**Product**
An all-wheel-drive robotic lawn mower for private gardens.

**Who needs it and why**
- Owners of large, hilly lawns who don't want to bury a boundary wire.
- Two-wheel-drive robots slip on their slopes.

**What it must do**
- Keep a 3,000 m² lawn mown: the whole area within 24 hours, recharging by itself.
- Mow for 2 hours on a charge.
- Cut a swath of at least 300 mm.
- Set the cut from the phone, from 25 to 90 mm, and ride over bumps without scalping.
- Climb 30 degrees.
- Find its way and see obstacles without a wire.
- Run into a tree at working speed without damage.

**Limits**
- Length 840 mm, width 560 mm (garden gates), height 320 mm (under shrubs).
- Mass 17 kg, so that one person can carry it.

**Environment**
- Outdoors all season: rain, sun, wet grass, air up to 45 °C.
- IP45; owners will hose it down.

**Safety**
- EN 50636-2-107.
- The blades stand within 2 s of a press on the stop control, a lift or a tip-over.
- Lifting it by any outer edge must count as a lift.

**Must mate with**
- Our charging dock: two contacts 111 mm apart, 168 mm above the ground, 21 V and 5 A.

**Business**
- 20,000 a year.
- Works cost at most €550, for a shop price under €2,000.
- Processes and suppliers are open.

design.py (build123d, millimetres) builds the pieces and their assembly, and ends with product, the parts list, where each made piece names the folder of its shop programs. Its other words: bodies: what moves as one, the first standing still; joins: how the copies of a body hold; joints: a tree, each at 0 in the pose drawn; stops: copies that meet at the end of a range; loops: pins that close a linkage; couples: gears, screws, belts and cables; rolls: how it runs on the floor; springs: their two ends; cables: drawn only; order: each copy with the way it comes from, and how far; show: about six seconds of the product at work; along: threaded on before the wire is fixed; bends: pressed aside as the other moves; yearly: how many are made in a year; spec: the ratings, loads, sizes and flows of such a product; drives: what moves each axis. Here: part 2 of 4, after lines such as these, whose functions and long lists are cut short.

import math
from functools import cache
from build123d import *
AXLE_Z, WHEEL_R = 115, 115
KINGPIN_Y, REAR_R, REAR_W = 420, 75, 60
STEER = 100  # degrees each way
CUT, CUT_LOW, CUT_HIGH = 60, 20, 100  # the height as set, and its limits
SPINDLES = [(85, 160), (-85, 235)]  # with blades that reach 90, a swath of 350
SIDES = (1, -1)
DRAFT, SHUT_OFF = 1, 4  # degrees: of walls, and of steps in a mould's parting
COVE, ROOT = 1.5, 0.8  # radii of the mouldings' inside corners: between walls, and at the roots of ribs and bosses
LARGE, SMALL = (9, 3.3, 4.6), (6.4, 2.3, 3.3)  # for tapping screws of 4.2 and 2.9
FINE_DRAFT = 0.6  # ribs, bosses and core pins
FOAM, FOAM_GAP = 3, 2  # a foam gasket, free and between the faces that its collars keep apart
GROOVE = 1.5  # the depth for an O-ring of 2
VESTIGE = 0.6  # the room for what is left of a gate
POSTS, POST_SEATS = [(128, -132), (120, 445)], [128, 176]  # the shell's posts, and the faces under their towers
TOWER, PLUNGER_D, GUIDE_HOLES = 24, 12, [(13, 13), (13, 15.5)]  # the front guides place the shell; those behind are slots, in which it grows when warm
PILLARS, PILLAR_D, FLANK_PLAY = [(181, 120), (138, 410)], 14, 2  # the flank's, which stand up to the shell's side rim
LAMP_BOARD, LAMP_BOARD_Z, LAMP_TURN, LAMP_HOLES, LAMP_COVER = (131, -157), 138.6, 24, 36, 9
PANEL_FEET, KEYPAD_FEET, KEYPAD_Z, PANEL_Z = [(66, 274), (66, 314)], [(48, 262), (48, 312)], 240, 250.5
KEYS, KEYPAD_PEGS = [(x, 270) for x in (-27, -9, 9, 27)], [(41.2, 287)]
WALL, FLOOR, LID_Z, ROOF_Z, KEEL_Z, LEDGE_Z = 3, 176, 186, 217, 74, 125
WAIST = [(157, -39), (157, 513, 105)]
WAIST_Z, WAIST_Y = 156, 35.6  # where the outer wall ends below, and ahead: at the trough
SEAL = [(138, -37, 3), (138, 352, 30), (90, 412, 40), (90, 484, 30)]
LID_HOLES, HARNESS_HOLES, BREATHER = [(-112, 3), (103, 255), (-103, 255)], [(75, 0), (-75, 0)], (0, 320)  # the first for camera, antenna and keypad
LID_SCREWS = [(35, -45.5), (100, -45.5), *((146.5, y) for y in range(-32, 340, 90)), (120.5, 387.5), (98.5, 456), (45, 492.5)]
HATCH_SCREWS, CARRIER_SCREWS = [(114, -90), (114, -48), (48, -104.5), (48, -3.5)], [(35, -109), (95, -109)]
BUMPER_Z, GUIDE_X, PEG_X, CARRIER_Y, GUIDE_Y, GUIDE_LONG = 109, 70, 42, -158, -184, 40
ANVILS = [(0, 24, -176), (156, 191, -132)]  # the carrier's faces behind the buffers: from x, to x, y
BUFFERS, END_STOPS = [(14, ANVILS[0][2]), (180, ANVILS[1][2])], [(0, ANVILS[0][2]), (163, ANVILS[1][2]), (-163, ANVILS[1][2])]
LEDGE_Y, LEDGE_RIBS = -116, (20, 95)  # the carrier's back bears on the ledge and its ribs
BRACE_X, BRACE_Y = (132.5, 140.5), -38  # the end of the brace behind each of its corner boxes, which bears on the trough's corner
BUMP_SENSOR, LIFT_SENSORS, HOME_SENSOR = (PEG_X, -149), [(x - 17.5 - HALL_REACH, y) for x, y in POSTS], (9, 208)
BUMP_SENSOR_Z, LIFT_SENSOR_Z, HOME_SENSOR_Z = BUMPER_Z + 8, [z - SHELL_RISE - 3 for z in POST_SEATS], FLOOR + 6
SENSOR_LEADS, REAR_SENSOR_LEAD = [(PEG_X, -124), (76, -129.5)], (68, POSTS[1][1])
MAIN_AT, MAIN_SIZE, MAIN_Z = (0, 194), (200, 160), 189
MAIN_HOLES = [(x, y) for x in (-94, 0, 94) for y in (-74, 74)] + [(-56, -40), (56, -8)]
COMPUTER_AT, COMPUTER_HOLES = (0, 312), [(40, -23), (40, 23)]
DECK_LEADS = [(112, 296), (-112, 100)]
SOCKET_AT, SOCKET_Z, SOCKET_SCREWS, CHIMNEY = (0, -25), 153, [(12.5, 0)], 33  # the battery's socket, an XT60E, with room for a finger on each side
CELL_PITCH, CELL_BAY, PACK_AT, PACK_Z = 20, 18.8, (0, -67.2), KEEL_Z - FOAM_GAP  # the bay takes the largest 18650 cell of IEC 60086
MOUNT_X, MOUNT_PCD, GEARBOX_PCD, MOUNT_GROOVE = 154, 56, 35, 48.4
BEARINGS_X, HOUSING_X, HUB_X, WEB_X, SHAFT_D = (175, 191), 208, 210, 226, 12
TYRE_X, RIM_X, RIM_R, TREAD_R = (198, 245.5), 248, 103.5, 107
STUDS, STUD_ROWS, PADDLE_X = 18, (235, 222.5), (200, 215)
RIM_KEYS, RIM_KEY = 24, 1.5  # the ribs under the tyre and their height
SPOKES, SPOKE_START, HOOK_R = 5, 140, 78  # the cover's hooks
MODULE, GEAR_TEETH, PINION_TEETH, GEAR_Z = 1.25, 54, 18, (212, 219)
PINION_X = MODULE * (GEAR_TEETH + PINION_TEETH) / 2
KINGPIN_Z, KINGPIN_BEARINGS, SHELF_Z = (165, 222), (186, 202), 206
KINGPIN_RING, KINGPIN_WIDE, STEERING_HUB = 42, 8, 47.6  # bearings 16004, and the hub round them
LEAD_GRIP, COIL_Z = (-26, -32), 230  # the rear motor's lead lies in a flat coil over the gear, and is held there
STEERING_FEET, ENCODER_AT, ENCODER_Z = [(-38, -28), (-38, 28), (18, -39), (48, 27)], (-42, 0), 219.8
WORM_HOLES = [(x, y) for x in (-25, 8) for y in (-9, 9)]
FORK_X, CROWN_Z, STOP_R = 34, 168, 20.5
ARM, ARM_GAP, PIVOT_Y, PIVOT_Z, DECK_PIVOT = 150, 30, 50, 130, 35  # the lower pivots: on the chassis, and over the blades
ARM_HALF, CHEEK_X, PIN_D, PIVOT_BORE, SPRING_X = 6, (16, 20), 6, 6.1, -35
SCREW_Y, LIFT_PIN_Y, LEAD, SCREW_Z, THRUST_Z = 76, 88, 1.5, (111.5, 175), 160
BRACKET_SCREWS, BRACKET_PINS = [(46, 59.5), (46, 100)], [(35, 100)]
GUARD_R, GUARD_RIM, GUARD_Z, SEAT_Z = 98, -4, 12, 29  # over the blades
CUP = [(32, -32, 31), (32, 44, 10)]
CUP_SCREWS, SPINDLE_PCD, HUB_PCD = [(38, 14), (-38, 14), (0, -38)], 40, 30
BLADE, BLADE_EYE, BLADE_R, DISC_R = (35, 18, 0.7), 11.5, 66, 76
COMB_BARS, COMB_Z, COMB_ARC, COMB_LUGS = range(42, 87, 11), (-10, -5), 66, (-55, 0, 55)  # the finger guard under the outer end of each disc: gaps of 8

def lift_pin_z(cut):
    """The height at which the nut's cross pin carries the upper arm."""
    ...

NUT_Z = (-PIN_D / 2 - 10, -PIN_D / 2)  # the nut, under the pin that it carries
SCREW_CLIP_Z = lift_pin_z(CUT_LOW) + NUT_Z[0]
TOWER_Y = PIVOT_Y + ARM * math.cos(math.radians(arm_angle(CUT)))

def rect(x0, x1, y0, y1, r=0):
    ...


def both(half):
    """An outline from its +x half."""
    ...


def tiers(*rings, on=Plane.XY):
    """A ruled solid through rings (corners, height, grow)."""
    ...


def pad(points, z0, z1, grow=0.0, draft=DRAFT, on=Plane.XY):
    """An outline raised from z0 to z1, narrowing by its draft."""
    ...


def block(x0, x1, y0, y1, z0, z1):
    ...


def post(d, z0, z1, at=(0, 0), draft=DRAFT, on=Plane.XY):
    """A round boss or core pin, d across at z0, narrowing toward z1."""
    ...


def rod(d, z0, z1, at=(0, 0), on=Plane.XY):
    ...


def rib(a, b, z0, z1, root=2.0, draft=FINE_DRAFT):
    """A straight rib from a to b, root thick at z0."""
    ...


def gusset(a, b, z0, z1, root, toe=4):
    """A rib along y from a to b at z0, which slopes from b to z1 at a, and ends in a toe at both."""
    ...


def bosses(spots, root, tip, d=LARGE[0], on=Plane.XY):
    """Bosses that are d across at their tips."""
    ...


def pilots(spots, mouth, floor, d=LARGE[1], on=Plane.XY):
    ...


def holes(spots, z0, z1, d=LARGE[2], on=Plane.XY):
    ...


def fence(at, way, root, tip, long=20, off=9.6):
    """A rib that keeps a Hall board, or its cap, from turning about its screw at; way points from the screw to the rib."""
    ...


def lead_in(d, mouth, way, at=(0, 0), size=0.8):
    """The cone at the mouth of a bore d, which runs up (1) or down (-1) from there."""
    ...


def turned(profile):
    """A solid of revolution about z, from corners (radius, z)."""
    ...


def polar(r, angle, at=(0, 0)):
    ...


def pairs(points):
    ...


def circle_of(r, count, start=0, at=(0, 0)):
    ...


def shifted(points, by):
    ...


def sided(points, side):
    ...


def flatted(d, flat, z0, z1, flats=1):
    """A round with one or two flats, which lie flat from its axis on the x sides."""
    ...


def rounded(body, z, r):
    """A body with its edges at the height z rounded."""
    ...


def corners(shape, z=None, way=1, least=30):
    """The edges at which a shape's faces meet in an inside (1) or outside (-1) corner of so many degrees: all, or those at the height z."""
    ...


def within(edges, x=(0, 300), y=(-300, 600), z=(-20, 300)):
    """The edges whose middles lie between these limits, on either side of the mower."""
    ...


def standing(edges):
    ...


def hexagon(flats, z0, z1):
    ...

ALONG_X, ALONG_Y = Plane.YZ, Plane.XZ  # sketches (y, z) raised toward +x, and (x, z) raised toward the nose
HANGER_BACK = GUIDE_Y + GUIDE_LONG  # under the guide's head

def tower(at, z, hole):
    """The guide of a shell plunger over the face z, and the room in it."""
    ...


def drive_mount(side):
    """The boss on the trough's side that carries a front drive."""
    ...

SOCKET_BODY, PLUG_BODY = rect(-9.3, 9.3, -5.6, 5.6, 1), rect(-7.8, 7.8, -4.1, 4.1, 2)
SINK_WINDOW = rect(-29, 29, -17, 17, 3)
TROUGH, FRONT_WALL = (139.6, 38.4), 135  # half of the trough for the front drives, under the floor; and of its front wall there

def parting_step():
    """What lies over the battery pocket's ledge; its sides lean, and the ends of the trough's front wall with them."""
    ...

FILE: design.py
def make_chassis():
    top, waist, seal, kingpin = FLOOR + WALL, both(WAIST), both(SEAL), (0, KINGPIN_Y)
    lid, hatch, carrier, sensors = pairs(LID_SCREWS), pairs(HATCH_SCREWS), pairs(CARRIER_SCREWS), pairs(LIFT_SENSORS[1:])
    front, round_lid, socket = lid[:4], lid[4:], shifted(pairs(SOCKET_SCREWS), SOCKET_AT)
    boards, computer, feet = shifted(MAIN_HOLES, MAIN_AT), shifted(pairs(COMPUTER_HOLES), COMPUTER_AT), shifted(STEERING_FEET, kingpin)
    towers, mounts = [tower(at, FLOOR, GUIDE_HOLES[1]) for at in pairs(POSTS[1:])], [drive_mount(s) for s in SIDES]
    cove = [(TROUGH[0] - 1, FLOOR - 3), (TROUGH[0] - 0.1, FLOOR - 3), (TROUGH[0], FLOOR, COVE), (TROUGH[0] + 3, FLOOR), (TROUGH[0] - 1, FLOOR + 1)]  # between the trough's sides and the floor
    with BuildPart() as tub:
        # floor, with the outer wall that shows as the dark band under the shell; ahead that wall turns in to the trough
        add([pad(waist, FLOOR, LID_Z), pad(waist, FLOOR, WAIST_Z, draft=FINE_DRAFT)])
        add([rounded(pad(waist, LID_Z, top, -2.7), top, COVE), rounded(pad(both([(WAIST[0][0], TROUGH[1] - WALL, WALL + 2), WAIST[1]]), FLOOR, 140, -WALL, -FINE_DRAFT), FLOOR, COVE),
             pad(rect(-170, 170, -50, WAIST_Y), 200, top), rounded(pad(rect(-170, 170, -50, WAIST_Y + 0.4), 140, FLOOR, draft=FINE_DRAFT), FLOOR, COVE)], mode=Mode.SUBTRACT)
        # sealing wall and trough; gussets lead the drives' reaction into the floor's ribs
        add([pad(seal, top, LID_Z - 2.3, 1.5).cut(pad(seal, LID_Z, top, -1.3)), pad(rect(-TROUGH[0], TROUGH[0], -TROUGH[1], TROUGH[1], 3), FLOOR, KEEL_Z, draft=FINE_DRAFT)])
        add([pad(sided(cove, s), -WAIST_Y - 1, TROUGH[1] - WALL, 0, 0, ALONG_Y) for s in SIDES])
        add([gusset((s * x, 36), (s * x, 118), FLOOR, 100, 3.2) for x in (75, 133) for s in SIDES])
        fillet(within(corners(tub), x=(0, 135), y=(WAIST_Y, 120), z=(KEEL_Z, FLOOR + 1)), ROOT)
        # battery pocket on the trough's front wall, with its ledge and the ledge's ribs
        add([pad(rect(-FRONT_WALL, FRONT_WALL, -39.8, -36.8), LEDGE_Z, top, draft=FINE_DRAFT) & parting_step(), pad(both([(110, -35.9), (110, -100.5, 6)]), LEDGE_Z, KEEL_Z, draft=FINE_DRAFT),
             pad(both([(109.2, -36.6), (109.2, -99.7, 6)]), LEDGE_Z, 153, draft=FINE_DRAFT), pad(both([(126, -37), (126, LEDGE_Y, 10)]), LEDGE_Z, LEDGE_Z + WALL)])
        fillet(within(corners(tub), x=(0, 124), y=(LEDGE_Y, -37), z=(KEEL_Z, 160)), COVE)
        add([rib((s * x, LEDGE_Y), (s * x, -98.5), LEDGE_Z, KEEL_Z + 4, 3) for x in LEDGE_RIBS for s in SIDES])
        fillet(within(corners(tub), y=(LEDGE_Y, -95), z=(KEEL_Z + 5, LEDGE_Z + 1)), ROOT)
        add(pad([(LEDGE_Y - 1, LEDGE_Z + WALL - COVE - 1), (LEDGE_Y + COVE + 1, LEDGE_Z + WALL + 1), (LEDGE_Y - 1, LEDGE_Z + WALL + 1)], -130, 130, 0, 0, ALONG_X), mode=Mode.SUBTRACT)  # clears the cove of the bumper's carrier
        # the trough's inside, with the chimney for the battery's plug
        add(rounded(pad(rect(-136.4, 136.4, -35.4, 35.4, 3), top, KEEL_Z + WALL, draft=FINE_DRAFT), KEEL_Z + WALL, COVE), mode=Mode.SUBTRACT)
        add(pad(rect(-CHIMNEY - 2.8, CHIMNEY + 2.8, -38, -9.7, 2), KEEL_Z + 1, 153, draft=FINE_DRAFT))
        fillet(within(corners(tub), x=(0, CHIMNEY + WALL), y=(-36, 0), z=(KEEL_Z, 160)), COVE)
        add([outside for outside, _ in mounts])
        fillet(within(corners(tub), x=(138, 140), y=(-30, 30), z=(KEEL_Z, 150)), ROOT)
        add([*(outside for outside, _ in towers), post(STEERING_HUB + 5.9, top, LID_Z, kingpin),
             *bosses(round_lid, top, LID_Z), *bosses(round_lid, FLOOR, 171), *bosses(front, 152, LID_Z), *(rib((x, y + 3), (x, -38.7), 152, top, 2.6) for x, y in front),
             *(rib((x, y), (min(max(x, -109), 109), max(y, -99.5)), LEDGE_Z, KEEL_Z, 9.6) for x, y in hatch[:6]),
             *bosses(hatch[:6], LEDGE_Z, KEEL_Z), *bosses(hatch[6:], KEEL_Z + 1, KEEL_Z + 17), *bosses(carrier, LEDGE_Z, LEDGE_Z - 11), *bosses(feet, top, SHELF_Z),
             *bosses(boards, top, MAIN_Z, SMALL[0]), *bosses(computer, FLOOR, FLOOR - 7.5, SMALL[0]), *bosses(sensors, FLOOR, LIFT_SENSOR_Z[1], SMALL[0]), *(fence(at, (0, -1), FLOOR, LIFT_SENSOR_Z[1] - 2) for at in sensors),
             *bosses([HOME_SENSOR], top, HOME_SENSOR_Z, SMALL[0]), *bosses([HOME_SENSOR], FLOOR, FLOOR - 4, SMALL[0]), fence(HOME_SENSOR, (0, -1), top, HOME_SENSOR_Z + BOARD, off=8.1),
             *(rib((s * x, 114), (s * x, y), top, top + 4) for x, y in ((75, 342), (30, 276)) for s in SIDES), *(rib((-133, y), (133, y), top, top + 4) for y in (146, 242, 342)),
             *bosses([polar(STOP_R, 90 + s * (STEER + 20), kingpin) for s in SIDES], FLOOR, 172.6, 7)])
        add([rounded(pad(both([(106.5, -97, 4), (106.5, -37.4, 4), (CHIMNEY, -37.4, 2), (CHIMNEY, -12.5, 3)]), KEEL_Z, 150, draft=FINE_DRAFT), 150, COVE).cut(*bosses(socket, 151, 143, SMALL[0])),
             Pos(SOCKET_AT) * pad(SOCKET_BODY, 140, SOCKET_Z, 0.4), *pilots(socket, SOCKET_Z, 144.5, SMALL[1]), Pos(COMPUTER_AT) * pad(SINK_WINDOW, FLOOR, top, 0, 0),
             *(cut for _, inside in mounts + towers for cut in inside), post(STEERING_HUB + 0.6, LID_Z, top, kingpin), lead_in(STEERING_HUB + 0.6, LID_Z, -1, kingpin), rod(31, 170, 180, kingpin),
             *holes(DECK_LEADS + pairs([REAR_SENSOR_LEAD]), 170, 180, 12), *holes(pairs(PILLARS[1:]), 170, 180, PILLAR_D + 2 * FLANK_PLAY + 1),
             *pilots(round_lid, LID_Z, 173.5), *pilots(front, LID_Z, 154), *pilots(hatch, KEEL_Z, KEEL_Z + 15), *pilots(hatch[:6], LEDGE_Z + WALL, KEEL_Z + 18, 5), *pilots(carrier, LEDGE_Z + WALL, LEDGE_Z - 8.5),
             *pilots(feet, SHELF_Z, top), *pilots(boards, MAIN_Z, top, SMALL[1]), *pilots(computer, top, FLOOR - 5.5, SMALL[1]), *pilots(sensors, LIFT_SENSOR_Z[1], FLOOR, SMALL[1]), *pilots([HOME_SENSOR], HOME_SENSOR_Z, FLOOR - 2.5, SMALL[1]),
             *holes(pairs(BRACKET_SCREWS), 170, 180), *holes(pairs(BRACKET_PINS), 170, 180, 5.2), *holes(shifted(WORM_HOLES, (0, SCREW_Y)), 170, 180, 3.4), rod(11, 170, 180, (0, SCREW_Y))], mode=Mode.SUBTRACT)
    return tub.part


SINK_Z, SINK_TOP, SINK_SEAL = FLOOR + WALL + FOAM_GAP, MAIN_Z - 5.5, rect(-35, 35, -23, 23, 6)


def make_heat_sink():
    """It shuts a window in the floor under the computer, and its fins hang in the discs' draught."""
    feet = pairs(COMPUTER_HOLES)
    with BuildPart() as sink:
        add([pad(rect(-45, 45, -27.5, 27.5, 4), SINK_Z, SINK_TOP), *(post(7.4, SINK_Z, end, at) for at in feet for end in (MAIN_Z, FLOOR + WALL))])
        with GridLocations(7, 1, 8, 1):
            add(pad(rect(-1.5, 1.5, -15.5, 15.5, 1), SINK_Z, 152))
        add([post(4.4, MAIN_Z, FLOOR + WALL, at, 3) for at in feet], mode=Mode.SUBTRACT)
    return sink.part


def make_sink_gasket():
    with BuildPart() as gasket:
        add(pad(SINK_SEAL, 0, FOAM, 0, 0))
        add(pad(SINK_WINDOW, 0, FOAM, 0, 0), mode=Mode.SUBTRACT)
    return gasket.part


def lid_domes(depth=0.0):
    z, top, r = LID_Z + WALL - depth, COIL_Z + 6 - depth, COVE if depth else WALL
    roof = tiers((both([(133, 28, 12), (133, 350, 30), (85, 410, 40), (85, 479, 26)]), z, -depth * 0.6), (both([(122, 65, 12), (122, 344, 30), (72, 402, 40), (72, 467, 22)]), ROOF_Z - depth, -depth * 0.6))
    return [rounded(roof, ROOF_Z - depth, r), rounded(tiers((rect(-65, 65, 373, 463, 22), ROOF_Z - depth, -depth), (rect(-58, 58, 378, 460, 18), top, -depth)), top, r)]


def make_lid():
    seal = both(SEAL)
    with BuildPart() as lid:
        add([pad(seal, LID_Z, LID_Z + WALL, 13), *lid_domes()])
        fillet(corners(lid), COVE)
        add([pad(seal, LID_Z, LID_Z - 4.5, 3.8).cut(pad(seal, LID_Z - 4.5, LID_Z, 2.3), pad(seal, 170, 190, -1, 0)), pad(seal, LID_Z, LID_Z - 4.5, -2.2).cut(pad(seal, LID_Z - 4.5, LID_Z, -3.8))])
        add([*lid_domes(WALL), *holes(pairs(LID_SCREWS), 180, 195), *holes([*LID_HOLES, *HARNESS_HOLES, BREATHER], 180, 225, 12), pad(rect(-8, 8, -58, -42.5, 3), 180, 195, 0, 0)], mode=Mode.SUBTRACT)  # the notch passes the camera's lead
    return lid.part


SEAL_Z = (LID_Z - 2.65, LID_Z + 0.35)  # free; lid and wall squeeze it to 2.3


def make_lid_seal():
    with BuildPart() as seal:
        add(pad(both(SEAL), *SEAL_Z, 1.8, 0))
        add(pad(both(SEAL), *SEAL_Z, -1.8, 0), mode=Mode.SUBTRACT)
    return seal.part


HATCH, HATCH_SEAL, HATCH_WINDOW = rect(-121, 121, -112.5, 4.5, 8), rect(-109.3, 109.3, -99.8, -8.2, 6), rect(-105.3, 105.3, -95.8, -12.5, 3)


def make_hatch():
    with BuildPart() as hatch:
        add(pad(HATCH, PACK_Z, PACK_Z - 7))
        add(pad(HATCH, PACK_Z - 7, PACK_Z - 2.6, -2.2).cut(*(rib((x, -115), (x, 8), PACK_Z, PACK_Z - 8) for x in (-70, -25, 25, 70)), rib((-125, -66), (125, -66), PACK_Z, PACK_Z - 8)), mode=Mode.SUBTRACT)
        add(bosses(pairs(HATCH_SCREWS), PACK_Z, KEEL_Z, 8.8))
        add([*holes(pairs(HATCH_SCREWS), 60, 80), post(10, PACK_Z, PACK_Z - VESTIGE, PACK_AT, 45)], mode=Mode.SUBTRACT)  # the dimple takes the battery case's gate
    return hatch.part


def make_hatch_gasket():
    with BuildPart() as gasket:
        add(pad(HATCH_SEAL, 0, FOAM, 0, 0))
        add(pad(HATCH_WINDOW, 0, FOAM, 0, 0), mode=Mode.SUBTRACT)
    return gasket.part


def make_battery_socket():
    with BuildPart() as socket:
        add([pad(rect(-17, 17, -8, 8, 3), 0, 2, 0, 0), pad(SOCKET_BODY, -10, 4, 0, 0)])
        add([pad(PLUG_BODY, -10, -2, 0, 0), *holes(pairs(SOCKET_SCREWS), 0, 2, 3.2)], mode=Mode.SUBTRACT)
    return socket.part


def make_battery_plug():
    with BuildPart() as plug:
        add([pad(PLUG_BODY, -18, -2, 0.02, 0), pad(PLUG_BODY, -26, -16, 0.8, 0)])  # with its sheath, which the fingers take
    return plug.part


def make_bumper_carrier():
    """A plate for the shell's front towers and the sensors; under it three boxes take the buffers and lean on the chassis, the outer ones through hollow braces."""
    z, back, towers = LEDGE_Z + WALL, LEDGE_Y - 0.1, [tower(at, POST_SEATS[0], GUIDE_HOLES[0]) for at in pairs(POSTS[:1])]
    (_, middle, nose), (inner, tip, wing) = ANVILS
    (near, _), (far, _), bump, lift = *BUFFERS, pairs([BUMP_SENSOR]), pairs(LIFT_SENSORS[:1])
    brace = [*((x, BRACE_Y) for x in BRACE_X), (tip, back + 4), (tip, wing)]
    plate = both([(BRACE_X[0], -103, 20), *brace, (inner + 8, wing, 15), (144, CARRIER_Y, 8), (middle, CARRIER_Y, 3), (middle, nose)])
    boxes = both([(BRACE_X[0], back, 3), *brace, (inner, wing, 3), (inner, back - 2.9, COVE), (middle, back - 2.9, COVE), (middle, nose)])
    cells = [rect(x0, x1, y + WALL, back - WALL, 2) for x0, x1, y in ((1, near - 1, nose), (near + 1, middle - WALL, nose), (inner + WALL, far - 1, wing), (far + 1, tip - WALL, wing))]  # a rib stands behind each buffer and the middle stop
    cells.append([(BRACE_X[0] + WALL, back, 2), (tip - WALL, back, 2), (tip - WALL, back + 3, 2), (BRACE_X[0] + WALL, BRACE_Y + 2, 2)])
    with BuildPart() as carrier:
        add([block(-tip - 5, tip + 5, nose - 5, BRACE_Y + 5, z, z + WALL), pad(boxes, z, 100, draft=0.5), *(outside for outside, _ in towers)])
        fillet(corners(carrier), COVE)
        add(pad(plate, z, z + WALL).fuse(pad(plate, z, 100, draft=0.5), block(-tip, tip, nose, back, z + WALL, 160)), mode=Mode.INTERSECT)
        add([rounded(pad(sided(cell, s), 100, z, 0, 0.5), z, COVE) for cell in cells for s in SIDES], mode=Mode.SUBTRACT)
        add([*bosses(bump, z, BUMP_SENSOR_Z, SMALL[0]), *bosses(lift, z, LIFT_SENSOR_Z[0], SMALL[0]),
             *(fence((x, y + 3), (s, 0), z, BUMP_SENSOR_Z - 2) for (x, y), s in zip(bump, SIDES)), *(fence(at, (0, -1), z, LIFT_SENSOR_Z[0] - 2) for at in lift)])
        add([*(cut for _, inside in towers for cut in inside), *holes(pairs(CARRIER_SCREWS), z, z + WALL), *holes(pairs(SENSOR_LEADS), z - COVE, z + WALL, 9),
             *(pad(sided(rect(GUIDE_X - 12, GUIDE_X + 12, CARRIER_Y - 8, HANGER_BACK + 6.5, 7), s), z, z + WALL, 0, 0) for s in SIDES),  # the hangers pass here
             *pilots(bump, BUMP_SENSOR_Z, z, SMALL[1]), *pilots(lift, LIFT_SENSOR_Z[0], z, SMALL[1])], mode=Mode.SUBTRACT)
    return carrier.part


# ---------------------------------------------------------------- battery, 5 in series by 4 in parallel
CELLS = [((k - 4.5) * CELL_PITCH, (j - 0.5) * CELL_PITCH - 3) for k in range(10) for j in range(2)]
STRIP, STRIP_HOLE, CASE = 0.3, 8, rect(-104.4, 104.4, -27.8, 27.8, 4)
STACK_TOP, CELL_PAD = 2 + 65 + 2 * STRIP, rect(-99, 99, -22, 15, 3)
CASE_TOP = STACK_TOP + FOAM_GAP  # foam over the strips takes up the cells' tolerance and the weld's collapse


def case_notch():
    """Where the pack's lead leaves."""
    return pad(rect(-13, 13, 22, 32), CASE_TOP, CASE_TOP - 13, draft=3)


def make_battery_case():
    with BuildPart() as case:
        add(pad(CASE, CASE_TOP, 0, 0.9, FINE_DRAFT))
        add([rounded(pad(CASE, CASE_TOP, 2, -1.1, FINE_DRAFT), 2, ROOT), case_notch()], mode=Mode.SUBTRACT)
    return case.part


def make_battery_lid():
    with BuildPart() as lid:
        add([pad(CASE, 0, 2, 0.9), pad(CASE, 0, -2.5, -1.3).cut(pad(CASE, -2.5, 0, -2.7))])
    return lid.part


def make_cell_holder():
    with BuildPart() as holder:
        add(pad(CASE, 0, 3, -2.2, 0))
        add(block(-95.2, 95.2, 18.2, 30, 0, 3), mode=Mode.SUBTRACT)  # room for the protection board
        with Locations(CELLS):
            Hole(CELL_BAY / 2)
        add([lead_in(CELL_BAY, 3, -1, at, 0.5) for at in CELLS], mode=Mode.SUBTRACT)
    return holder.part


def make_cell_pad():
    with BuildPart() as foam:
        add(pad(CELL_PAD, 0, FOAM, 0, 0))
    return foam.part


def strip_outline(groups):
    return rect(-groups * CELL_PITCH + 4, groups * CELL_PITCH - 4, -15, 15, 2)


def strip_holes(groups):
    return [((k + 1 - groups) * CELL_PITCH, 0) for k in range(2 * groups - 1)]


def make_strip(groups):
    """A strip over one or two groups of four cells."""
    with BuildPart() as strip:
        add(pad(strip_outline(groups), 0, STRIP, 0, 0))
        with Locations(strip_holes(groups)):
            Hole(STRIP_HOLE / 2)
    return strip.part


def make_end_strip():
    return make_strip(1)


def make_link_strip():
    return make_strip(2)


def make_protection_board():
    with BuildPart() as board:
        add([block(-95, 95, 18.2, 19.8, 8, 60), block(-40, 40, 19.8, 23.5, 18, 50)])
    return board.part


PACK_PAD, PACK_PAD_THICK = rect(-90, 90, -20, 10, 3), 9


def make_battery_pad():
    with BuildPart() as foam:
        add(pad(PACK_PAD, 0, PACK_PAD_THICK, 0, 0))
    return foam.part


# ---------------------------------------------------------------- front drive and wheel: z runs out along the axle
MOUNT_HOLES, GEARBOX_HOLES = circle_of(MOUNT_PCD / 2, 4, 45), circle_of(GEARBOX_PCD / 2, 4)
PLATE_D, PLATE_THICK, PILOT_D, PILOT_BORE, M3_CLEAR, M4_CLEAR = 68, 3, 22, 22.2, 3.4, 4.5


def make_drive_motor():
    with BuildPart() as motor:
        add(turned([(0, -98), (17, -98), (21, -94), (21, -50), (20.4, -50), (20.4, -49), (21, -49), (21, 0), (PILOT_D / 2, 0), (PILOT_D / 2, 2), (5.05, 2), (5.05, -8), (0, -8)]))
        add(holes(GEARBOX_HOLES, 0, -7, 3), mode=Mode.SUBTRACT)
    return motor.part


OUTPUT_HEX = 8


def make_drive_output():
    with BuildPart() as shaft:
        add([rod(10, -8, 4), hexagon(OUTPUT_HEX, 4, 16.5)])
    return shaft.part


def make_motor_plate():
    with BuildPart() as plate:
        Cylinder(PLATE_D / 2, PLATE_THICK, align=(Align.CENTER, Align.CENTER, Align.MIN))
        add([rod(PILOT_BORE, 0, PLATE_THICK), *holes(MOUNT_HOLES, 0, PLATE_THICK, M4_CLEAR), *holes(GEARBOX_HOLES, 0, PLATE_THICK, M3_CLEAR)], mode=Mode.SUBTRACT)
    return plate.part


FLANGE_X, SEAT_D = MOUNT_X + PLATE_THICK, 27.98  # the seat is tight on bearings and seal of 28
CLIP_X, BORE_GROOVE = BEARINGS_X[1] + 8, (29.4, 1.3)  # for a bore circlip of DIN 472

def housing_profile(as_cast):
    r, groove, end = SEAT_D / 2, BORE_GROOVE[0] / 2, CLIP_X + BORE_GROOVE[1]
    seat = [(12, BEARINGS_X[0]), (r, BEARINGS_X[0]), (r, CLIP_X), (groove, CLIP_X), (groove, end), (r, end), (r, HOUSING_X - 0.5), (r + 0.3, HOUSING_X)]
    cast = [(12, BEARINGS_X[0] + 0.4), (r - 1.1, BEARINGS_X[0] + 0.4), (r - 0.2, HOUSING_X)]
    return [(37, FLANGE_X - 2), (PLATE_D / 2 + 0.25, FLANGE_X - 2), (PLATE_D / 2 + 0.15, FLANGE_X), (MOUNT_GROOVE / 2, FLANGE_X), (MOUNT_GROOVE / 2 - 0.1, FLANGE_X + GROOVE),
            (21.1, FLANGE_X + GROOVE), (21, FLANGE_X + 4), (14.2, BEARINGS_X[0] - 3), (12, BEARINGS_X[0] - 3), *(cast if as_cast else seat),
            (17, HOUSING_X, 0.8), (17.7, BEARINGS_X[0], 3), (23.6, FLANGE_X + 4), (36.8, FLANGE_X + 4, 1)]


def make_drive_housing(cast=False):
    with BuildPart() as housing:
        add(turned(housing_profile(cast)))
        with PolarLocations(0, 4):
            add(tiers((rect(16, 34, -1.6, 1.6), FLANGE_X + 4, 0), (rect(16, 17.2, -1, 1), BEARINGS_X[1] + 5, 0)).cut(post(44, FLANGE_X + 3, BEARINGS_X[0] - 1, draft=22)))
        add([post(4.8, FLANGE_X + 4, FLANGE_X, at, 2) for at in MOUNT_HOLES], mode=Mode.SUBTRACT)
    return housing.part


SHAFT_X, COLLAR_D, SHAFT_FLAT, THREAD_DEEP = FLANGE_X + 2, 17, 5, 16
SOCKET_HEX, SOCKET_DRILL, SOCKET_DEEP = OUTPUT_HEX + 0.1, 8.2, 12  # takes the gearbox's hexagon
SHAFT_END, CLIP_GROOVE, SHAFT_LEAD = WEB_X - 0.2, 11.5, 1.5  # the end's chamfer reaches under the flats


def make_wheel_shaft():
    r, end, floor = SHAFT_D / 2, SHAFT_END, SHAFT_X + SOCKET_DEEP + 1.5
    with BuildPart() as shaft:
        add(turned([(0, floor + 1.5), (SOCKET_DRILL / 2, floor), (SOCKET_DRILL / 2, SHAFT_X + 0.8), (SOCKET_DRILL / 2 + 0.8, SHAFT_X), (COLLAR_D / 2, SHAFT_X), (COLLAR_D / 2, BEARINGS_X[0]), (r, BEARINGS_X[0]),
                    (r, CLIP_X), (CLIP_GROOVE / 2, CLIP_X), (CLIP_GROOVE / 2, CLIP_X + 1.1), (r, CLIP_X + 1.1),
                    (r, end - SHAFT_LEAD), (r - SHAFT_LEAD, end), (3, end), (3, end - THREAD_DEEP), (2.5, end - THREAD_DEEP), (2.5, end - THREAD_DEEP - 3), (0, end - THREAD_DEEP - 3.9)]))
        add([*(block(s * SHAFT_FLAT, s * 9, -9, 9, HUB_X, WEB_X) for s in SIDES), hexagon(SOCKET_HEX, SHAFT_X, SHAFT_X + SOCKET_DEEP)], mode=Mode.SUBTRACT)
    return shaft.part


HUB_HEX = [(*p, 1.5) for p in circle_of(12 / math.cos(math.pi / 6), 6)]


def make_wheel_hub():
    with BuildPart() as hub:
        add(pad(HUB_HEX, HUB_X, WEB_X, 0, 0))
        add(flatted(SHAFT_D + 0.1, SHAFT_FLAT + 0.05, HUB_X, WEB_X, 2), mode=Mode.SUBTRACT)
    return hub.part


def rim_keys():
    """The ribs across the rim and the bead round it, which lock the tyre against torque and side load."""
    crest, root = RIM_R + RIM_KEY, RIM_R - 1
    key = tiers((rect(root, crest - 0.4, -1.2, 1.2), TYRE_X[0] + 3, 0), (rect(root, crest - 0.1, -1.5, 1.5), WEB_X, 0), (rect(root, crest - 0.3, -1.3, 1.3), TYRE_X[1] - 3, 0))
    return [turned([(root, WEB_X - 1.5), (crest - 0.05, WEB_X - 1.5), (crest, WEB_X), (crest - 0.05, WEB_X + 1.5), (root, WEB_X + 1.5)]), *(Rot(0, 0, (k + 0.5) * 360 / RIM_KEYS) * key for k in range(RIM_KEYS))]


def make_wheel():
    with BuildPart() as wheel:
        add(turned([(0, WEB_X), (RIM_R - 3.3, WEB_X), (RIM_R - 2.8, TYRE_X[0]), (RIM_R - 0.3, TYRE_X[0]), (RIM_R, WEB_X), (RIM_R - 0.22, TYRE_X[1]), (RIM_R - 0.3, RIM_X), (RIM_R - 2.9, RIM_X), (RIM_R - 3.2, WEB_X + WALL), (0, WEB_X + WALL)]))
        add(post(33.5, WEB_X, HUB_X + 1))
        with PolarLocations(0, 2 * SPOKES, SPOKE_START + 90 / SPOKES):
            add([rib((14.5, 0), (RIM_R - 2, 0), WEB_X, HUB_X + 3, 2.2), rib((RIM_R - 9, 0), (RIM_R - 2, 0), WEB_X + WALL, RIM_X - 3, 2)])
        fillet(standing(corners(wheel)), COVE)
        fillet(corners(wheel, WEB_X) + corners(wheel, WEB_X + WALL), COVE - 0.2)
        add(rim_keys())
        add([pad(HUB_HEX, WEB_X, HUB_X, -0.03, 0), pad(HUB_HEX, HUB_X + 1, HUB_X + 2.5, 0.6, 30), rod(6.6, WEB_X, WEB_X + WALL)], mode=Mode.SUBTRACT)
        with PolarLocations(0, SPOKES, SPOKE_START):
            add(block(HOOK_R - 4, HOOK_R + 0.1, -4.6, 4.6, WEB_X - 1, WEB_X + WALL + 1), mode=Mode.SUBTRACT)  # windows for the cover's hooks
    return wheel.part


TYRE_TURN = Rot(0, 0, 90)  # on the wheel


def make_tyre():
    """Two staggered rows of studs outside, paddles inside."""
    pitch = 360 / STUDS
    with BuildPart() as tyre:
        add(turned([(RIM_R - 0.3, TYRE_X[0]), (TREAD_R - 0.9, TYRE_X[0]), (TREAD_R - 0.3, TYRE_X[0] + 0.6), (TREAD_R, PADDLE_X[1] + 2), (TREAD_R - 0.3, TYRE_X[1] - 0.8), (TREAD_R - 1.1, TYRE_X[1]),
                    (RIM_R - 0.22, TYRE_X[1]), (RIM_R, WEB_X)]))
        add(rim_keys(), mode=Mode.SUBTRACT)
        lugs = [Rot(0, 0, k * pitch / 3) * post(10.4, TREAD_R - 1.2, WHEEL_R, (0, x), 13, ALONG_X) for k, x in enumerate(STUD_ROWS)]
        lugs.append(Rot(0, 0, 2 * pitch / 3) * tiers((rect(-4, 4, *PADDLE_X, 1.5), TREAD_R - 1.2, 0), (rect(-2, 2, PADDLE_X[0] + 1, PADDLE_X[1] - 1, 1), WHEEL_R - 0.1, 0), on=ALONG_X))
        add([Rot(0, 0, k * pitch) * lug for k in range(STUDS) for lug in lugs])
    return tyre.part


COVER_R, SPOKE_ANGLES = RIM_R - 3.3, [SPOKE_START + k * 360 / SPOKES for k in range(SPOKES)]


def cover_body(depth=0.0):
    dish = turned([(0, 225 - depth), (110, 225 - depth), (110, 246.6 - depth), (88, 248 - depth), (22, 250.5 - depth), (19, 251.5 - depth), (0, 251.5 - depth)])
    wedge = [(25, -3, 2), (89, -31, 6), (94, 0, 60), (89, 31, 6), (25, 3, 2)]
    sunk_wedge = [(31, -1, 1.1), (81, -13, 3), (83, 0, 30), (81, 13, 3), (31, 1, 1.1)]
    pocket = rounded(tiers((sunk_wedge, 240 - depth, depth * 0.6), (wedge, 252 - depth, depth * 0.6)), 240 - depth, 1 + depth * 0.6)
    body = dish.cut(*(Rot(0, 0, a) * pocket for a in SPOKE_ANGLES)).solid()
    mouths = [edge for edge in body.edges().filter_by(GeomType.BSPLINE) if min(end.Z for end in edge.vertices()) > 246.7 - depth]
    return body.fillet(1, mouths) if depth else body  # the pockets' edges stay crisp outside


def hook_taper():
    """The sides of a hook, and of the slot over it."""
    return pad(rect(70, 90, -4.8, 4.8), 241, 215, draft=SHUT_OFF)


def hook_windows():
    """The slots over the cover's hooks, which also drain its pockets."""
    slot = pad([(HOOK_R - 0.15, 241), (HOOK_R + 2.6, 241), (HOOK_R + 1.5, WEB_X), (HOOK_R, WEB_X)], -5, 5, 0, 0, ALONG_Y) & hook_taper()
    return [Rot(0, 0, a) * slot.solid() for a in SPOKE_ANGLES]


def make_wheel_cover():
    with BuildPart() as cover:
        add(cover_body() & post(2 * COVER_R, RIM_X - 3, 255).fuse(rod(190, 230, 250)))
        add(cover_body(2), mode=Mode.SUBTRACT)
        hook = [(HOOK_R - 2, 239), (HOOK_R - 1.6, WEB_X - 4), (HOOK_R - 0.2, WEB_X - 4), (HOOK_R + 0.8, WEB_X - 0.8), (HOOK_R + 0.8, WEB_X), (HOOK_R, WEB_X), (HOOK_R - 0.1, 239)]
        with PolarLocations(0, SPOKES, SPOKE_START):
            add(pad(hook, -5, 5, 0, 0, ALONG_Y) & hook_taper())
        add(hook_windows(), mode=Mode.SUBTRACT)
    return cover.part


# ---------------------------------------------------------------- steering and rear wheel, about the kingpin
def teeth(count, z0, z1, start=0.0):
    """A spur gear of the steering's module, with 20 degree involute flanks."""
    pitch, edges = MODULE * count / 2, []
    base, tip, root = pitch * math.cos(math.radians(20)), pitch + MODULE, pitch - 1.25 * MODULE

    def half(r):
        a, b = math.radians(20), math.acos(min(base / r, 1))
        return math.degrees((math.pi * MODULE / 2 - 0.12) / (2 * pitch) + math.tan(a) - a - math.tan(b) + b)
    low = max(base, root + 0.3)
    for k in range(count):
        mid = start + k * 360 / count
        for s in SIDES:
            edges += [Edge.make_line(polar(root, mid + s * half(low)), polar(low, mid + s * half(low))), Edge.make_three_point_arc(*(polar(r, mid + s * half(r)) for r in (low, (low + tip) / 2, tip)))]
        edges += [Edge.make_line(polar(tip, mid - half(tip)), polar(tip, mid + half(tip))), Edge.make_line(polar(root, mid + half(low)), polar(root, mid + 360 / count - half(low)))]
    return Solid.extrude(Pos(0, 0, z0) * Face(Wire(edges)), (0, 0, z1 - z0))


MAGNET_Z = GEAR_Z[1] - 0.8  # the encoder's ring lies in a recess


def make_steering_gear():
    with BuildPart() as gear:
        add(teeth(GEAR_TEETH, *GEAR_Z))
        add(post(58, GEAR_Z[0], GEAR_Z[1] - 3), mode=Mode.SUBTRACT)
        add(post(26, GEAR_Z[1] - 3, STEERING_ENDS[1]))
        with PolarLocations(0, 6):
            add(rib((12, 0), (30, 0), GEAR_Z[1] - 3, GEAR_Z[0] + 0.5))
        add([flatted(KINGPIN_D + 0.1, KINGPIN_FLAT + 0.05, 200, 230, 2), post(KINGPIN_D + 0.8, STEERING_ENDS[1], STEERING_ENDS[1] + 3, draft=25), rod(40.2, MAGNET_Z, 230).cut(rod(31.8, 200, 230))], mode=Mode.SUBTRACT)
    return gear.part


def make_steering_pinion():
    """Built on its top face; the hub stands on the shoulder of the motor's flats."""
    with BuildPart() as pinion:
        add([teeth(PINION_TEETH, 0, GEAR_Z[1] - GEAR_Z[0], 180 / PINION_TEETH), rod(10, 0, GEAR_Z[1] - SHELF_Z - 1)])
        add(Rot(0, 0, 90) * flatted(6.06, 2.03, 0, 20, 2), mode=Mode.SUBTRACT)
    return pinion.part


STEERING_MOTOR = Location((PINION_X, 0, SHELF_Z), (0, 0, 90))
STEERING_SCREWS = [(PINION_X - y, x) for x, y in WORM_HOLES]


KINGPIN_SEAL = 5  # its width
KINGPIN_SEAT, STEERING_ENDS = KINGPIN_RING - 0.02, (KINGPIN_BEARINGS[0] - KINGPIN_SEAL - 0.5, KINGPIN_BEARINGS[1] + KINGPIN_WIDE)  # the seats are tight on bearings and seal


def make_steering_housing(cast=False):
    (low, high), (foot, top), shoulder = KINGPIN_BEARINGS, STEERING_ENDS, KINGPIN_BEARINGS[0] + KINGPIN_WIDE
    shelf = [(-48, -34, 8), (14, -47, 8), (62, -36, 8), (62, 35, 8), (-48, 35, 8)]
    with BuildPart() as housing:
        add([pad(shelf, SHELF_Z, SHELF_Z + WALL), *bosses([(0, 0)], SHELF_Z, foot, STEERING_HUB), post(STEERING_HUB + 0.4, SHELF_Z, top), post(7, SHELF_Z + 1, ENCODER_Z, ENCODER_AT),
             Pos(ENCODER_AT) * pad(rect(-5.5, 4.5, 12.2, 14.6), SHELF_Z + 1, ENCODER_Z + 1.6),
             Pos(LEAD_GRIP) * pad(rect(-5, 5, -1.8, 1.8), SHELF_Z + 1, 226).cut(pad(rect(-2.1, 2.1, -3, 3), 226, 218))])  # a fork that grips the lead
        for x, y in STEERING_FEET:  # a rib toward each foot
            add(tiers((rect(22.5, math.hypot(x, y) - 6, -1.4, 1.4), SHELF_Z, 0), (rect(22.5, 23.5, -1, 1), low + 2, 0)).rotate(Axis.Z, math.degrees(math.atan2(y, x))))
        add([post(KINGPIN_RING - 4, shoulder, high), rod(11, 200, 215, (PINION_X, 0)), *holes(STEERING_FEET, 200, 215), *holes(STEERING_SCREWS, 200, 215, 3.4)], mode=Mode.SUBTRACT)
        add([post(KINGPIN_RING - 0.4, foot, shoulder), post(KINGPIN_RING - 0.4, top, high)] if cast else [rod(KINGPIN_SEAT, foot, shoulder), rod(KINGPIN_SEAT, high, top), rod(3, ENCODER_Z, ENCODER_Z - 8, ENCODER_AT)], mode=Mode.SUBTRACT)
        add([lead_in(KINGPIN_SEAT, foot, 1, size=0.6), lead_in(KINGPIN_SEAT, top, -1, size=0.6)], mode=Mode.SUBTRACT)
    return housing.part


KINGPIN_D, KINGPIN_BORE, KINGPIN_FLAT, KINGPIN_NECK, FORK_BORE, FORK_PRESS = 20, 12, 9, 25, 20, 0.03  # the end in the fork is knurled
NECK_LEAD = 1  # the chamfer that the seal's lip rides over


def make_kingpin():
    (z0, z1), low, r, neck, seat = KINGPIN_Z, KINGPIN_BEARINGS[0], KINGPIN_BORE / 2, KINGPIN_NECK / 2, KINGPIN_D / 2
    tight, clip = (FORK_BORE + FORK_PRESS) / 2, GEAR_Z[1]
    with BuildPart() as pin:
        add(turned([(r, z0 + 1), (r + 1, z0), (tight - 0.5, z0), (tight, z0 + 0.5), (tight, FLOOR + WALL), (neck, FLOOR + WALL), (neck, low - NECK_LEAD), (neck - NECK_LEAD / 2, low), (seat, low), (seat, clip), (seat - 0.5, clip), (seat - 0.5, clip + 1.3),
                    (seat, clip + 1.3), (seat, z1 - 0.5), (seat - 0.5, z1), (r + 1, z1), (r, z1 - 1)]))
        add([block(s * KINGPIN_FLAT, s * 12, -12, 12, STEERING_ENDS[1], z1) for s in SIDES], mode=Mode.SUBTRACT)
    return pin.part


def fork_slot():
    """It passes the lead with its plug, and then takes the slit sleeve."""
    return pad(rect(22, FORK_X + 10, -6, 6), CROWN_Z + 4, CROWN_Z - 12, draft=3)


def make_fork(cast=False):
    x, foot = FORK_X, REAR_R - 12
    with BuildPart() as fork:
        add([pad(rect(-x - 13, x + 13, -24, 24, 2), CROWN_Z, CROWN_Z + 4), post(29.4, CROWN_Z, FLOOR + 3), post(29.4, CROWN_Z, KINGPIN_Z[0]), post(6, CROWN_Z + 3, FLOOR - 0.6, (0, STOP_R))])
        add([pad(rect(-x - 1, x + 1, s * 13.5, s * 17), CROWN_Z, CROWN_Z - 6, draft=2) for s in SIDES])
        for s in SIDES:
            leg = tiers((sided(rect(x - 1.5, x + 13, -17, 17), s), CROWN_Z, 0), (sided(rect(x + 0.3, x + 8, -15, 15), s), foot, 0))
            add(leg.cut(tiers((sided(rect(x + 5, x + 20, -10.5, 10.5), s), CROWN_Z, 0), (sided(rect(x + 3.9, x + 22, -12, 12), s), foot, 0))))
        add([post(FORK_BORE - 0.4, FLOOR + 3, 160, draft=1.5) if cast else rod(FORK_BORE, 160, 185), pad(rect(-50, 50, -4.6, 4.6), foot, REAR_R + 5, draft=2), fork_slot()], mode=Mode.SUBTRACT)
    return fork.part


HUB_R = 61


def hub_splines():
    """The ribs on the hub motor's drum, which key its tyre."""
    return [Rot(0, 0, 15 + k * 30) * block(HUB_R - 1, HUB_R + 2, -2, 2, 5 - REAR_W / 2, REAR_W / 2 - 5) for k in range(12)]


def make_hub_motor_axle():
    with BuildPart() as axle:
        add([rod(14, 0.05 - FORK_X, FORK_X - 0.05), rod(96, -22, 22), flatted(10, 4, -FORK_X - 14, FORK_X + 14, 2)])
        add(rod(5.5, 10, 60), mode=Mode.SUBTRACT)
    return axle.part


def make_hub_motor_shell():
    w = REAR_W / 2
    with BuildPart() as shell:
        add(turned([(7.05, -w - 1), (16, -w - 1), (20, -w + 2), (HUB_R, -w + 2), (HUB_R, w - 2), (20, w - 2), (16, w + 1), (7.05, w + 1), (7.05, 22.1), (49, 22.1), (49, -22.1), (7.05, -22.1)]))
        add(hub_splines())
    return shell.part


def make_rear_tyre():
    w, count = REAR_W / 2, 24
    with BuildPart() as tyre:
        add(turned([(HUB_R, -w + 2), (HUB_R - 4, -w + 2), (HUB_R - 4, -w), (HUB_R + 6, -w, 3), (HUB_R + 7, 0), (HUB_R + 6, w, 3), (HUB_R - 4, w), (HUB_R - 4, w - 2), (HUB_R, w - 2)]))
        add(hub_splines(), mode=Mode.SUBTRACT)
        lugs = [Rot(0, 0, (s < 0) * 180 / count) * tiers((rect(HUB_R + 4, REAR_R - 0.05, -3.2, 3.2), 0, 0), (rect(HUB_R + 4, REAR_R - 2.5, -2.6, 2.6), s * (w - 2), 0)) for s in SIDES]
        add([Rot(0, 0, k * 360 / count) * lug for k in range(count) for lug in lugs])
    return tyre.part


def make_worm_motor():
    with BuildPart() as motor:
        add([pad(rect(-31.5, 14.5, -16, 16, 3), -25, 0, 0, 0), rod(10, 0, 0.8), rod(24.4, -74, -31.5, (0, -12.5), ALONG_X)])
        add([*holes(WORM_HOLES, 0, -6, 3), rod(6.1, -10, 1)], mode=Mode.SUBTRACT)
    return motor.part


def make_worm_output():
    with BuildPart() as shaft:
        add([rod(6, -10, 1), flatted(6, 2, 1, 12, 2)])
    return shaft.part


# ---------------------------------------------------------------- lift and deck
def bracket_openings():
    """The arms' pivot holes, and the slot in which the lift pin rises."""
    slot = rect(LIFT_PIN_Y - 3.2, LIFT_PIN_Y + 3.2, lift_pin_z(CUT_LOW) - PIN_D / 2, lift_pin_z(CUT_HIGH) + PIN_D / 2, 3)
    return [*holes([(PIVOT_Y, PIVOT_Z), (PIVOT_Y, PIVOT_Z + ARM_GAP)], -25, 25, PIVOT_BORE, ALONG_X), pad(slot, -25, 25, 0, 0, ALONG_X)]


BRACKET, BRACKET_LAND, BRACKET_FOAM, BRACKET_RIM = rect(-57, 57, 41, 111, 9), rect(-52, 52, 46, 106, 5), 2, FLOOR - 1.4  # the gasket lies on the rim, round the land
LIFT_SEAT, LIFT_WELL = 18.94, 31.9  # tight on a bearing of 19 and a seal of 32


def make_lift_bracket(stock=0.0):
    (inner, outer), plate, screw, high = CHEEK_X, FLOOR - 4, (0, SCREW_Y), lift_pin_z(CUT_HIGH)
    with BuildPart() as bracket:
        add([pad(BRACKET, BRACKET_RIM, plate), pad(BRACKET_LAND, BRACKET_RIM, FLOOR, -0.1), post(38, plate, THRUST_Z + 2, screw), post(26, THRUST_Z + 2, THRUST_Z - 2, screw), *bosses(pairs(BRACKET_SCREWS), plate, 163),
             *(pad(rect(s * inner, s * outer, 42, 99), plate, 117, draft=0.5) for s in SIDES), rib((-inner - 2, 57), (inner + 2, 57), plate, 121, 3),
             rib((-inner - 2, SCREW_Y - 10.5), (inner + 2, SCREW_Y - 10.5), plate, high + NUT_Z[1], 2.6)])
        # two pins find the floor's holes before the screw's head meets the motor's flats
        add([Pos(at) * turned([(0, FLOOR), (2.5, FLOOR), (2.4, FLOOR + 9), (1.2, FLOOR + 12), (0, FLOOR + 12)]) for at in pairs(BRACKET_PINS)])
        add([post(LIFT_WELL - stock, FLOOR, THRUST_Z + 5, screw, DRAFT * bool(stock)), rod(LIFT_SEAT - stock, THRUST_Z, THRUST_Z + 6, screw), lead_in(LIFT_WELL, FLOOR, -1, screw), lead_in(LIFT_SEAT, THRUST_Z + 5, -1, screw, 0.5),
             rod(16.5, 150, THRUST_Z, screw), *pilots(pairs(BRACKET_SCREWS), FLOOR, 165), *pilots(shifted(WORM_HOLES[:2], screw), FLOOR, FLOOR - 2.6, 7), *bracket_openings()], mode=Mode.SUBTRACT)
    return bracket.part


def make_bracket_gasket():
    with BuildPart() as gasket:
        add(pad(BRACKET, 0, BRACKET_FOAM, 0, 0))
        add(pad(BRACKET_LAND, 0, BRACKET_FOAM, 0, 0), mode=Mode.SUBTRACT)
    return gasket.part


SCREW_D, SCREW_HEAD, RELIEF, SCREW_CENTRE = 10, 13, (7.8, 3), 2
SCREW_SLOT, SCREW_MOUTH = (4.1, 8.9, 8.5), 6.4  # wide, long and deep: a closed slot for the motor's flats, so that the seal runs on a whole head; its countersink
THREAD_END, SCREW_SEAT = THRUST_Z - 1.5 - RELIEF[1], 10.01  # the seat is tight in the bearing


def make_lead_screw():
    (z0, z1), r, root, (wide, long, deep) = SCREW_Z, SCREW_D / 2, RELIEF[0] / 2, SCREW_SLOT
    with BuildPart() as screw:
        add(turned([(0, z0 + SCREW_CENTRE), (SCREW_CENTRE * math.tan(math.radians(30)), z0), (3.6, z0), (4, z0 + 0.4), (4, SCREW_CLIP_Z - 0.95), (3.5, SCREW_CLIP_Z - 0.95), (3.5, SCREW_CLIP_Z), (4, SCREW_CLIP_Z), (r, SCREW_CLIP_Z + 1), (r, THREAD_END), (root, THREAD_END),
                    (root, THREAD_END + RELIEF[1]), (SCREW_SEAT / 2, THREAD_END + RELIEF[1]), (SCREW_SEAT / 2, THRUST_Z + 5), (SCREW_HEAD / 2, THRUST_Z + 5), (SCREW_HEAD / 2, z1 - 0.5), (SCREW_HEAD / 2 - 0.5, z1), (0, z1)]))
        with BuildSketch(Plane.XY.offset(z1)):
            SlotOverall(long, wide, rotation=90)
        extrude(amount=-deep, mode=Mode.SUBTRACT)
        add(turned([(0, z1), (SCREW_MOUTH / 2, z1), (0, z1 - SCREW_MOUTH / 2)]), mode=Mode.SUBTRACT)
    return screw.part


NUT = [(9, -12, 4), (9, 6.5, 2), (CHEEK_X[0] - 0.15, 6.5, 1), (CHEEK_X[0] - 0.15, 18, 1)]


def make_lift_nut(bore=SCREW_D):
    with BuildPart() as nut:
        add(pad(both(NUT), *NUT_Z, 0, 0))
        add(rod(bore, *NUT_Z), mode=Mode.SUBTRACT)
    return nut.part


EYE_X, ARM_SLOT = (CHEEK_X[1] + 1, CHEEK_X[1] + 7), rect(33.5, 53.5, -ARM_HALF - PIN_D, -ARM_HALF, 2.5)


def arm_openings():
    return [*holes([(0, 0), (ARM, 0)], -30, 30, 8, ALONG_X), pad(ARM_SLOT, -30, 30, 0.05, 0, ALONG_X)]


def make_lift_arm():
    inner, outer = EYE_X
    with BuildPart() as arm:
        for way in SIDES:
            add([*(pad(rect(s * (inner + 1), s * (outer - 1), 0, ARM), 0, way * ARM_HALF) for s in SIDES), pad(rect(-inner - 2, inner + 2, 66, 126), 0, way * 1.3),
                 *(rib((-inner - 2, a), (inner + 2, b), 0, way * (ARM_HALF - 1), 2.2) for a, b in ((69, 123), (123, 69)))])
        add([rod(13, s * inner, s * outer, (y, 0), ALONG_X) for s in SIDES for y in (0, ARM)])
        add([pad(rect(s * inner, s * outer, 30.5, 56.5), 0, -ARM_HALF - PIN_D - 3) for s in SIDES])
        add(arm_openings(), mode=Mode.SUBTRACT)
    return arm.part


PIN_HEAD, PIN_GRIP, PIN_LONG, PIN_GROOVE_D = (10, 2), 2 * EYE_X[1] + 0.3, 65, 5
PIN_GROOVES = [(PIN_GRIP, 0.75), (EYE_X[1] - SPRING_X - 0.75, 1.5)]  # from the head: for the E-clip, and for the spring's hook


def make_pivot_pin():
    r = PIN_D / 2 - 0.02
    with BuildPart() as pin:
        add(turned([(0, PIN_HEAD[1]), (PIN_HEAD[0] / 2, PIN_HEAD[1], 0.5), (PIN_HEAD[0] / 2, 0), (r, 0), (r, 0.5 - PIN_LONG), (r - 0.5, -PIN_LONG), (0, -PIN_LONG)]))
        add([rod(8, -z, -z - w).cut(rod(PIN_GROOVE_D, 0, -PIN_LONG)) for z, w in PIN_GROOVES], mode=Mode.SUBTRACT)
    return pin.part


SPINDLE_PLACES = [Location((x, y, 0), (0, 0, 0 if x > 0 else 180)) for x, y in SPINDLES]
DECK_MAGNET, DECK_MAGNET_Z = (0, TOWER_Y + 8), DECK_PIVOT + ARM_GAP + 1  # under the home sensor
MOTOR_RING_Z = SEAT_Z - 1.15  # the floor of the groove for the O-ring under a motor
SPINDLE_HOLES, TOWER_PIVOTS = circle_of(SPINDLE_PCD / 2, 4, 45), [(TOWER_Y, DECK_PIVOT), (TOWER_Y, DECK_PIVOT + ARM_GAP)]


def guard_body(depth=0.0):
    (xa, ya), (xb, yb) = SPINDLES
    r, half = GUARD_R, math.hypot(xa - xb, ya - yb) / 2 + GUARD_R
    pan = Location(((xa + xb) / 2, (ya + yb) / 2, 0), (0, 0, math.degrees(math.atan2(ya - yb, xa - xb)))) * pad(rect(-half, half, -r, r, r - 1), GUARD_RIM - depth, GUARD_Z + WALL - depth, -depth, 2)
    seat = rounded(pad(rect(-48, 48, -48, 53, 30), GUARD_Z - depth, SEAT_Z - depth, -depth, 2), SEAT_Z - depth, COVE + WALL - depth)
    body = rounded(pan, GUARD_Z + WALL - depth, COVE + WALL - depth).fuse(*(place * seat for place in SPINDLE_PLACES)).solid()
    return body.fillet(COVE + depth, corners(body))


COMB_SCREWS = [polar(GUARD_R + 3, a) for a in COMB_LUGS]


def make_deck():
    inner, outer = CHEEK_X
    magnet, top = DECK_MAGNET, DECK_PIVOT + ARM_GAP + 6
    with BuildPart() as deck:
        add(guard_body())
        add([pad(both([(inner, TOWER_Y + 6.5, ROOT), (inner, TOWER_Y - 9), (outer, TOWER_Y - 9), (outer, TOWER_Y + 12), (inner, TOWER_Y + 12), (inner, TOWER_Y + 9.5, ROOT)]), GUARD_Z + 1, top, draft=0.5), *bosses([magnet], GUARD_Z + 1, DECK_MAGNET_Z, 8.4),
             *(gusset((s * (inner + 2), TOWER_Y + 10), (s * (inner + 2), TOWER_Y + 60), GUARD_Z + 1, top - 6, 2.6) for s in SIDES)])
        fillet(corners(deck, GUARD_Z + WALL), ROOT)
        add([place * boss for place in SPINDLE_PLACES for boss in bosses(COMB_SCREWS, GUARD_RIM, GUARD_Z, 7.6)])
        add(guard_body(WALL), mode=Mode.SUBTRACT)
        add([place * solid for place in SPINDLE_PLACES for solid in bosses(CUP_SCREWS, SEAT_Z - 2, SEAT_Z - 14)])
        add([*(place * solid for place in SPINDLE_PLACES for solid in (rod(22.2, 20, 35), *holes(SPINDLE_HOLES, 20, 35, 4.5), *pilots(CUP_SCREWS, SEAT_Z, SEAT_Z - 12), *pilots(COMB_SCREWS, GUARD_RIM, GUARD_Z - 2.5, SMALL[1]), rod(51.6, MOTOR_RING_Z, 35).cut(rod(47.6, 20, 35)))),
             *holes(TOWER_PIVOTS, -25, 25, PIVOT_BORE, ALONG_X), post(11, top, DECK_MAGNET_Z, magnet, 3), *pilots([magnet], DECK_MAGNET_Z, DECK_MAGNET_Z - 9, SMALL[1]),
             *pilots([magnet], GUARD_Z, DECK_MAGNET_Z - 11, 5.4)], mode=Mode.SUBTRACT)
    return deck.part


def make_finger_guard():
    """A comb under the outer end of a disc: its bars run with the mower, and keep fingers under the skirt out of the blades."""
    (foot, top), r = COMB_Z, GUARD_R - 1.3
    with BuildPart() as comb:
        add(turned([(r - 1.5, foot), (r + 1.5, foot), (r + 1.4, GUARD_RIM), (r - 1.4, GUARD_RIM)]) & pad([(0, 0), polar(300, -COMB_ARC), polar(300, COMB_ARC)], foot, GUARD_RIM, 0, FINE_DRAFT))
        add([*(rib((x, -math.sqrt(r ** 2 - x ** 2)), (x, math.sqrt(r ** 2 - x ** 2)), foot, top, 3) for x in COMB_BARS), rib((COMB_BARS[0], 0), (r, 0), foot, top, 3), *(post(10, foot, GUARD_RIM, at) for at in COMB_SCREWS)])
        add([*holes(COMB_SCREWS, foot, GUARD_RIM, SMALL[2]), *pilots(COMB_SCREWS, foot, foot + 3, 6.4)], mode=Mode.SUBTRACT)
    return comb.part


CUP_LUGS = [(44, 8, 5), (44, 20, 5), (34.5, 24, 3), (34.5, 46.5, 12)]
CUP_FLANGE = [(6, -44, 5), (34.5, -24, 28), (34.5, 4, 3), *CUP_LUGS]
CUP_Z, CUP_TOP, CUP_LEAD = SEAT_Z + FOAM_GAP, 38.5, 13
CUP_SEAL, CUP_WINDOW = [(34.2, -34.2, 33.2), (34.2, 46.2, 12)], [(29.5, -29.5, 28.5), (29.5, 41.5, 7.5)]


CUP_FINS = [*((polar(29, a), polar(40, a)) for a in (-160, -142, -124, -106, -74, -56, -38, -20)), *(((s * 29, y), (s * 40, y)) for y in (-1, 27, 35) for s in SIDES)]


def make_motor_cup():
    """It seals the motor in, and gives off the heat that a pad brings to its top."""
    with BuildPart() as cup:
        add([pad(both(CUP_FLANGE), 0, 3), pad(both(CUP), 0, CUP_TOP), *bosses(CUP_SCREWS, 0, -FOAM_GAP, 7.2), *(rib(a, b, 0, CUP_TOP - 1, 3.4, 1.5) for a, b in CUP_FINS)])
        add([pad(both(CUP), 0, CUP_TOP - 2.5, -2.5), *holes(CUP_SCREWS, -FOAM_GAP, 3), rod(12, -50, -35, (0, CUP_LEAD), ALONG_Y)], mode=Mode.SUBTRACT)
    return cup.part


def make_cup_gasket():
    with BuildPart() as gasket:
        add(pad(both(CUP_SEAL), 0, FOAM, 0, 0))
        add(pad(both(CUP_WINDOW), 0, FOAM, 0, 0), mode=Mode.SUBTRACT)
    return gasket.part


def make_blade_motor():
    with BuildPart() as motor:
        add(turned([(0, 36), (25, 36), (28, 33), (28, 0), (11, 0), (11, -2.5), (4.05, -2.5), (4.05, 30), (0, 30)]))
        add(holes(SPINDLE_HOLES, 0, 7, 4), mode=Mode.SUBTRACT)
    return motor.part


HUB_Z, DISC_Z = (5.5, 11.5, 21), 3


def make_blade_rotor():
    with BuildPart() as shaft:
        add([rod(8, HUB_Z[2] - SEAT_Z, 30), flatted(8, 3, HUB_Z[0] + 0.2 - SEAT_Z, HUB_Z[2] - SEAT_Z) & post(5.4, HUB_Z[0] + 0.2 - SEAT_Z, HUB_Z[2] - SEAT_Z, draft=-45)])  # its end is chamfered to under the flat
        add(rod(4, HUB_Z[0] - SEAT_Z, HUB_Z[0] + 11 - SEAT_Z), mode=Mode.SUBTRACT)
    return shaft.part


HUB_HOLES = circle_of(HUB_PCD / 2, 3, 60)


def make_disc_hub(tapped=True):
    with BuildPart() as hub:
        add([rod(42, HUB_Z[0], HUB_Z[1]), rod(16, HUB_Z[1], HUB_Z[2])])
        add([flatted(8.06, 3.03, 0, 30), *(holes(HUB_HOLES, 0, 20, 4) if tapped else [])], mode=Mode.SUBTRACT)
    return hub.part


def make_disc():
    z, spots = DISC_Z, circle_of(BLADE_R, 3)
    with BuildPart() as disc:
        add(turned([(6.5, z), (DISC_R, z, 1.5), (DISC_R + 0.2, z + 7), (DISC_R - 2, z + 7), (DISC_R - 2.2, z + 2.5), (23.5, z + 2.5), (23.4, z + 6), (21.3, z + 6), (21.2, z + 2.5), (6.5, z + 2.5)]))
        add([*bosses(spots, z + 1, z + 7, 10), *bosses(spots, z + 1, BLADE[2] + 0.4, 10)])
        with PolarLocations(0, 6):
            add(rib((23, 0), (BLADE_R - 4, 0), z + 2, z + 5.5, 1.8))
        add([*holes(spots, 0, 12, 5), *holes(HUB_HOLES, 0, 8, 4.5)], mode=Mode.SUBTRACT)
    return disc.part


BLADE_OUTLINE, BLADE_HOLE, BEVEL = rect(-BLADE_EYE, BLADE[0] - BLADE_EYE, -BLADE[1] / 2, BLADE[1] / 2, 0.5), 5.8, 20


def make_blade():
    w, t = BLADE[1] / 2, BLADE[2]
    with BuildPart() as blade:
        add(pad(BLADE_OUTLINE, 0, t, 0, 0))
        Hole(BLADE_HOLE / 2)
        add([pad([(s * w, 0), (s * w, t), (s * (w - t / math.tan(math.radians(BEVEL))), t)], -40, 40, 0, 0, ALONG_X) for s in SIDES], mode=Mode.SUBTRACT)
    return blade.part


# ---------------------------------------------------------------- boards, bare
BOARD, BOARD_CORNER, BOARD_HOLE = 1.6, 2, 3.2
BOARDS = {  # x0, x1, y0, y1, holes
    "main": (-MAIN_SIZE[0] / 2, MAIN_SIZE[0] / 2, -MAIN_SIZE[1] / 2, MAIN_SIZE[1] / 2, MAIN_HOLES),
    "hall": (-7, 7, -13, 14, [(0, 0)]),
    "encoder": (-6, 21.3, -12, 12, [(0, 0)]),
    "lamp": (-45, 45, -9, 9, [(-LAMP_HOLES, 0), (LAMP_HOLES, 0)]),
    "keypad": (-53, 53, 250, 323, pairs(KEYPAD_FEET + KEYPAD_PEGS)),
}
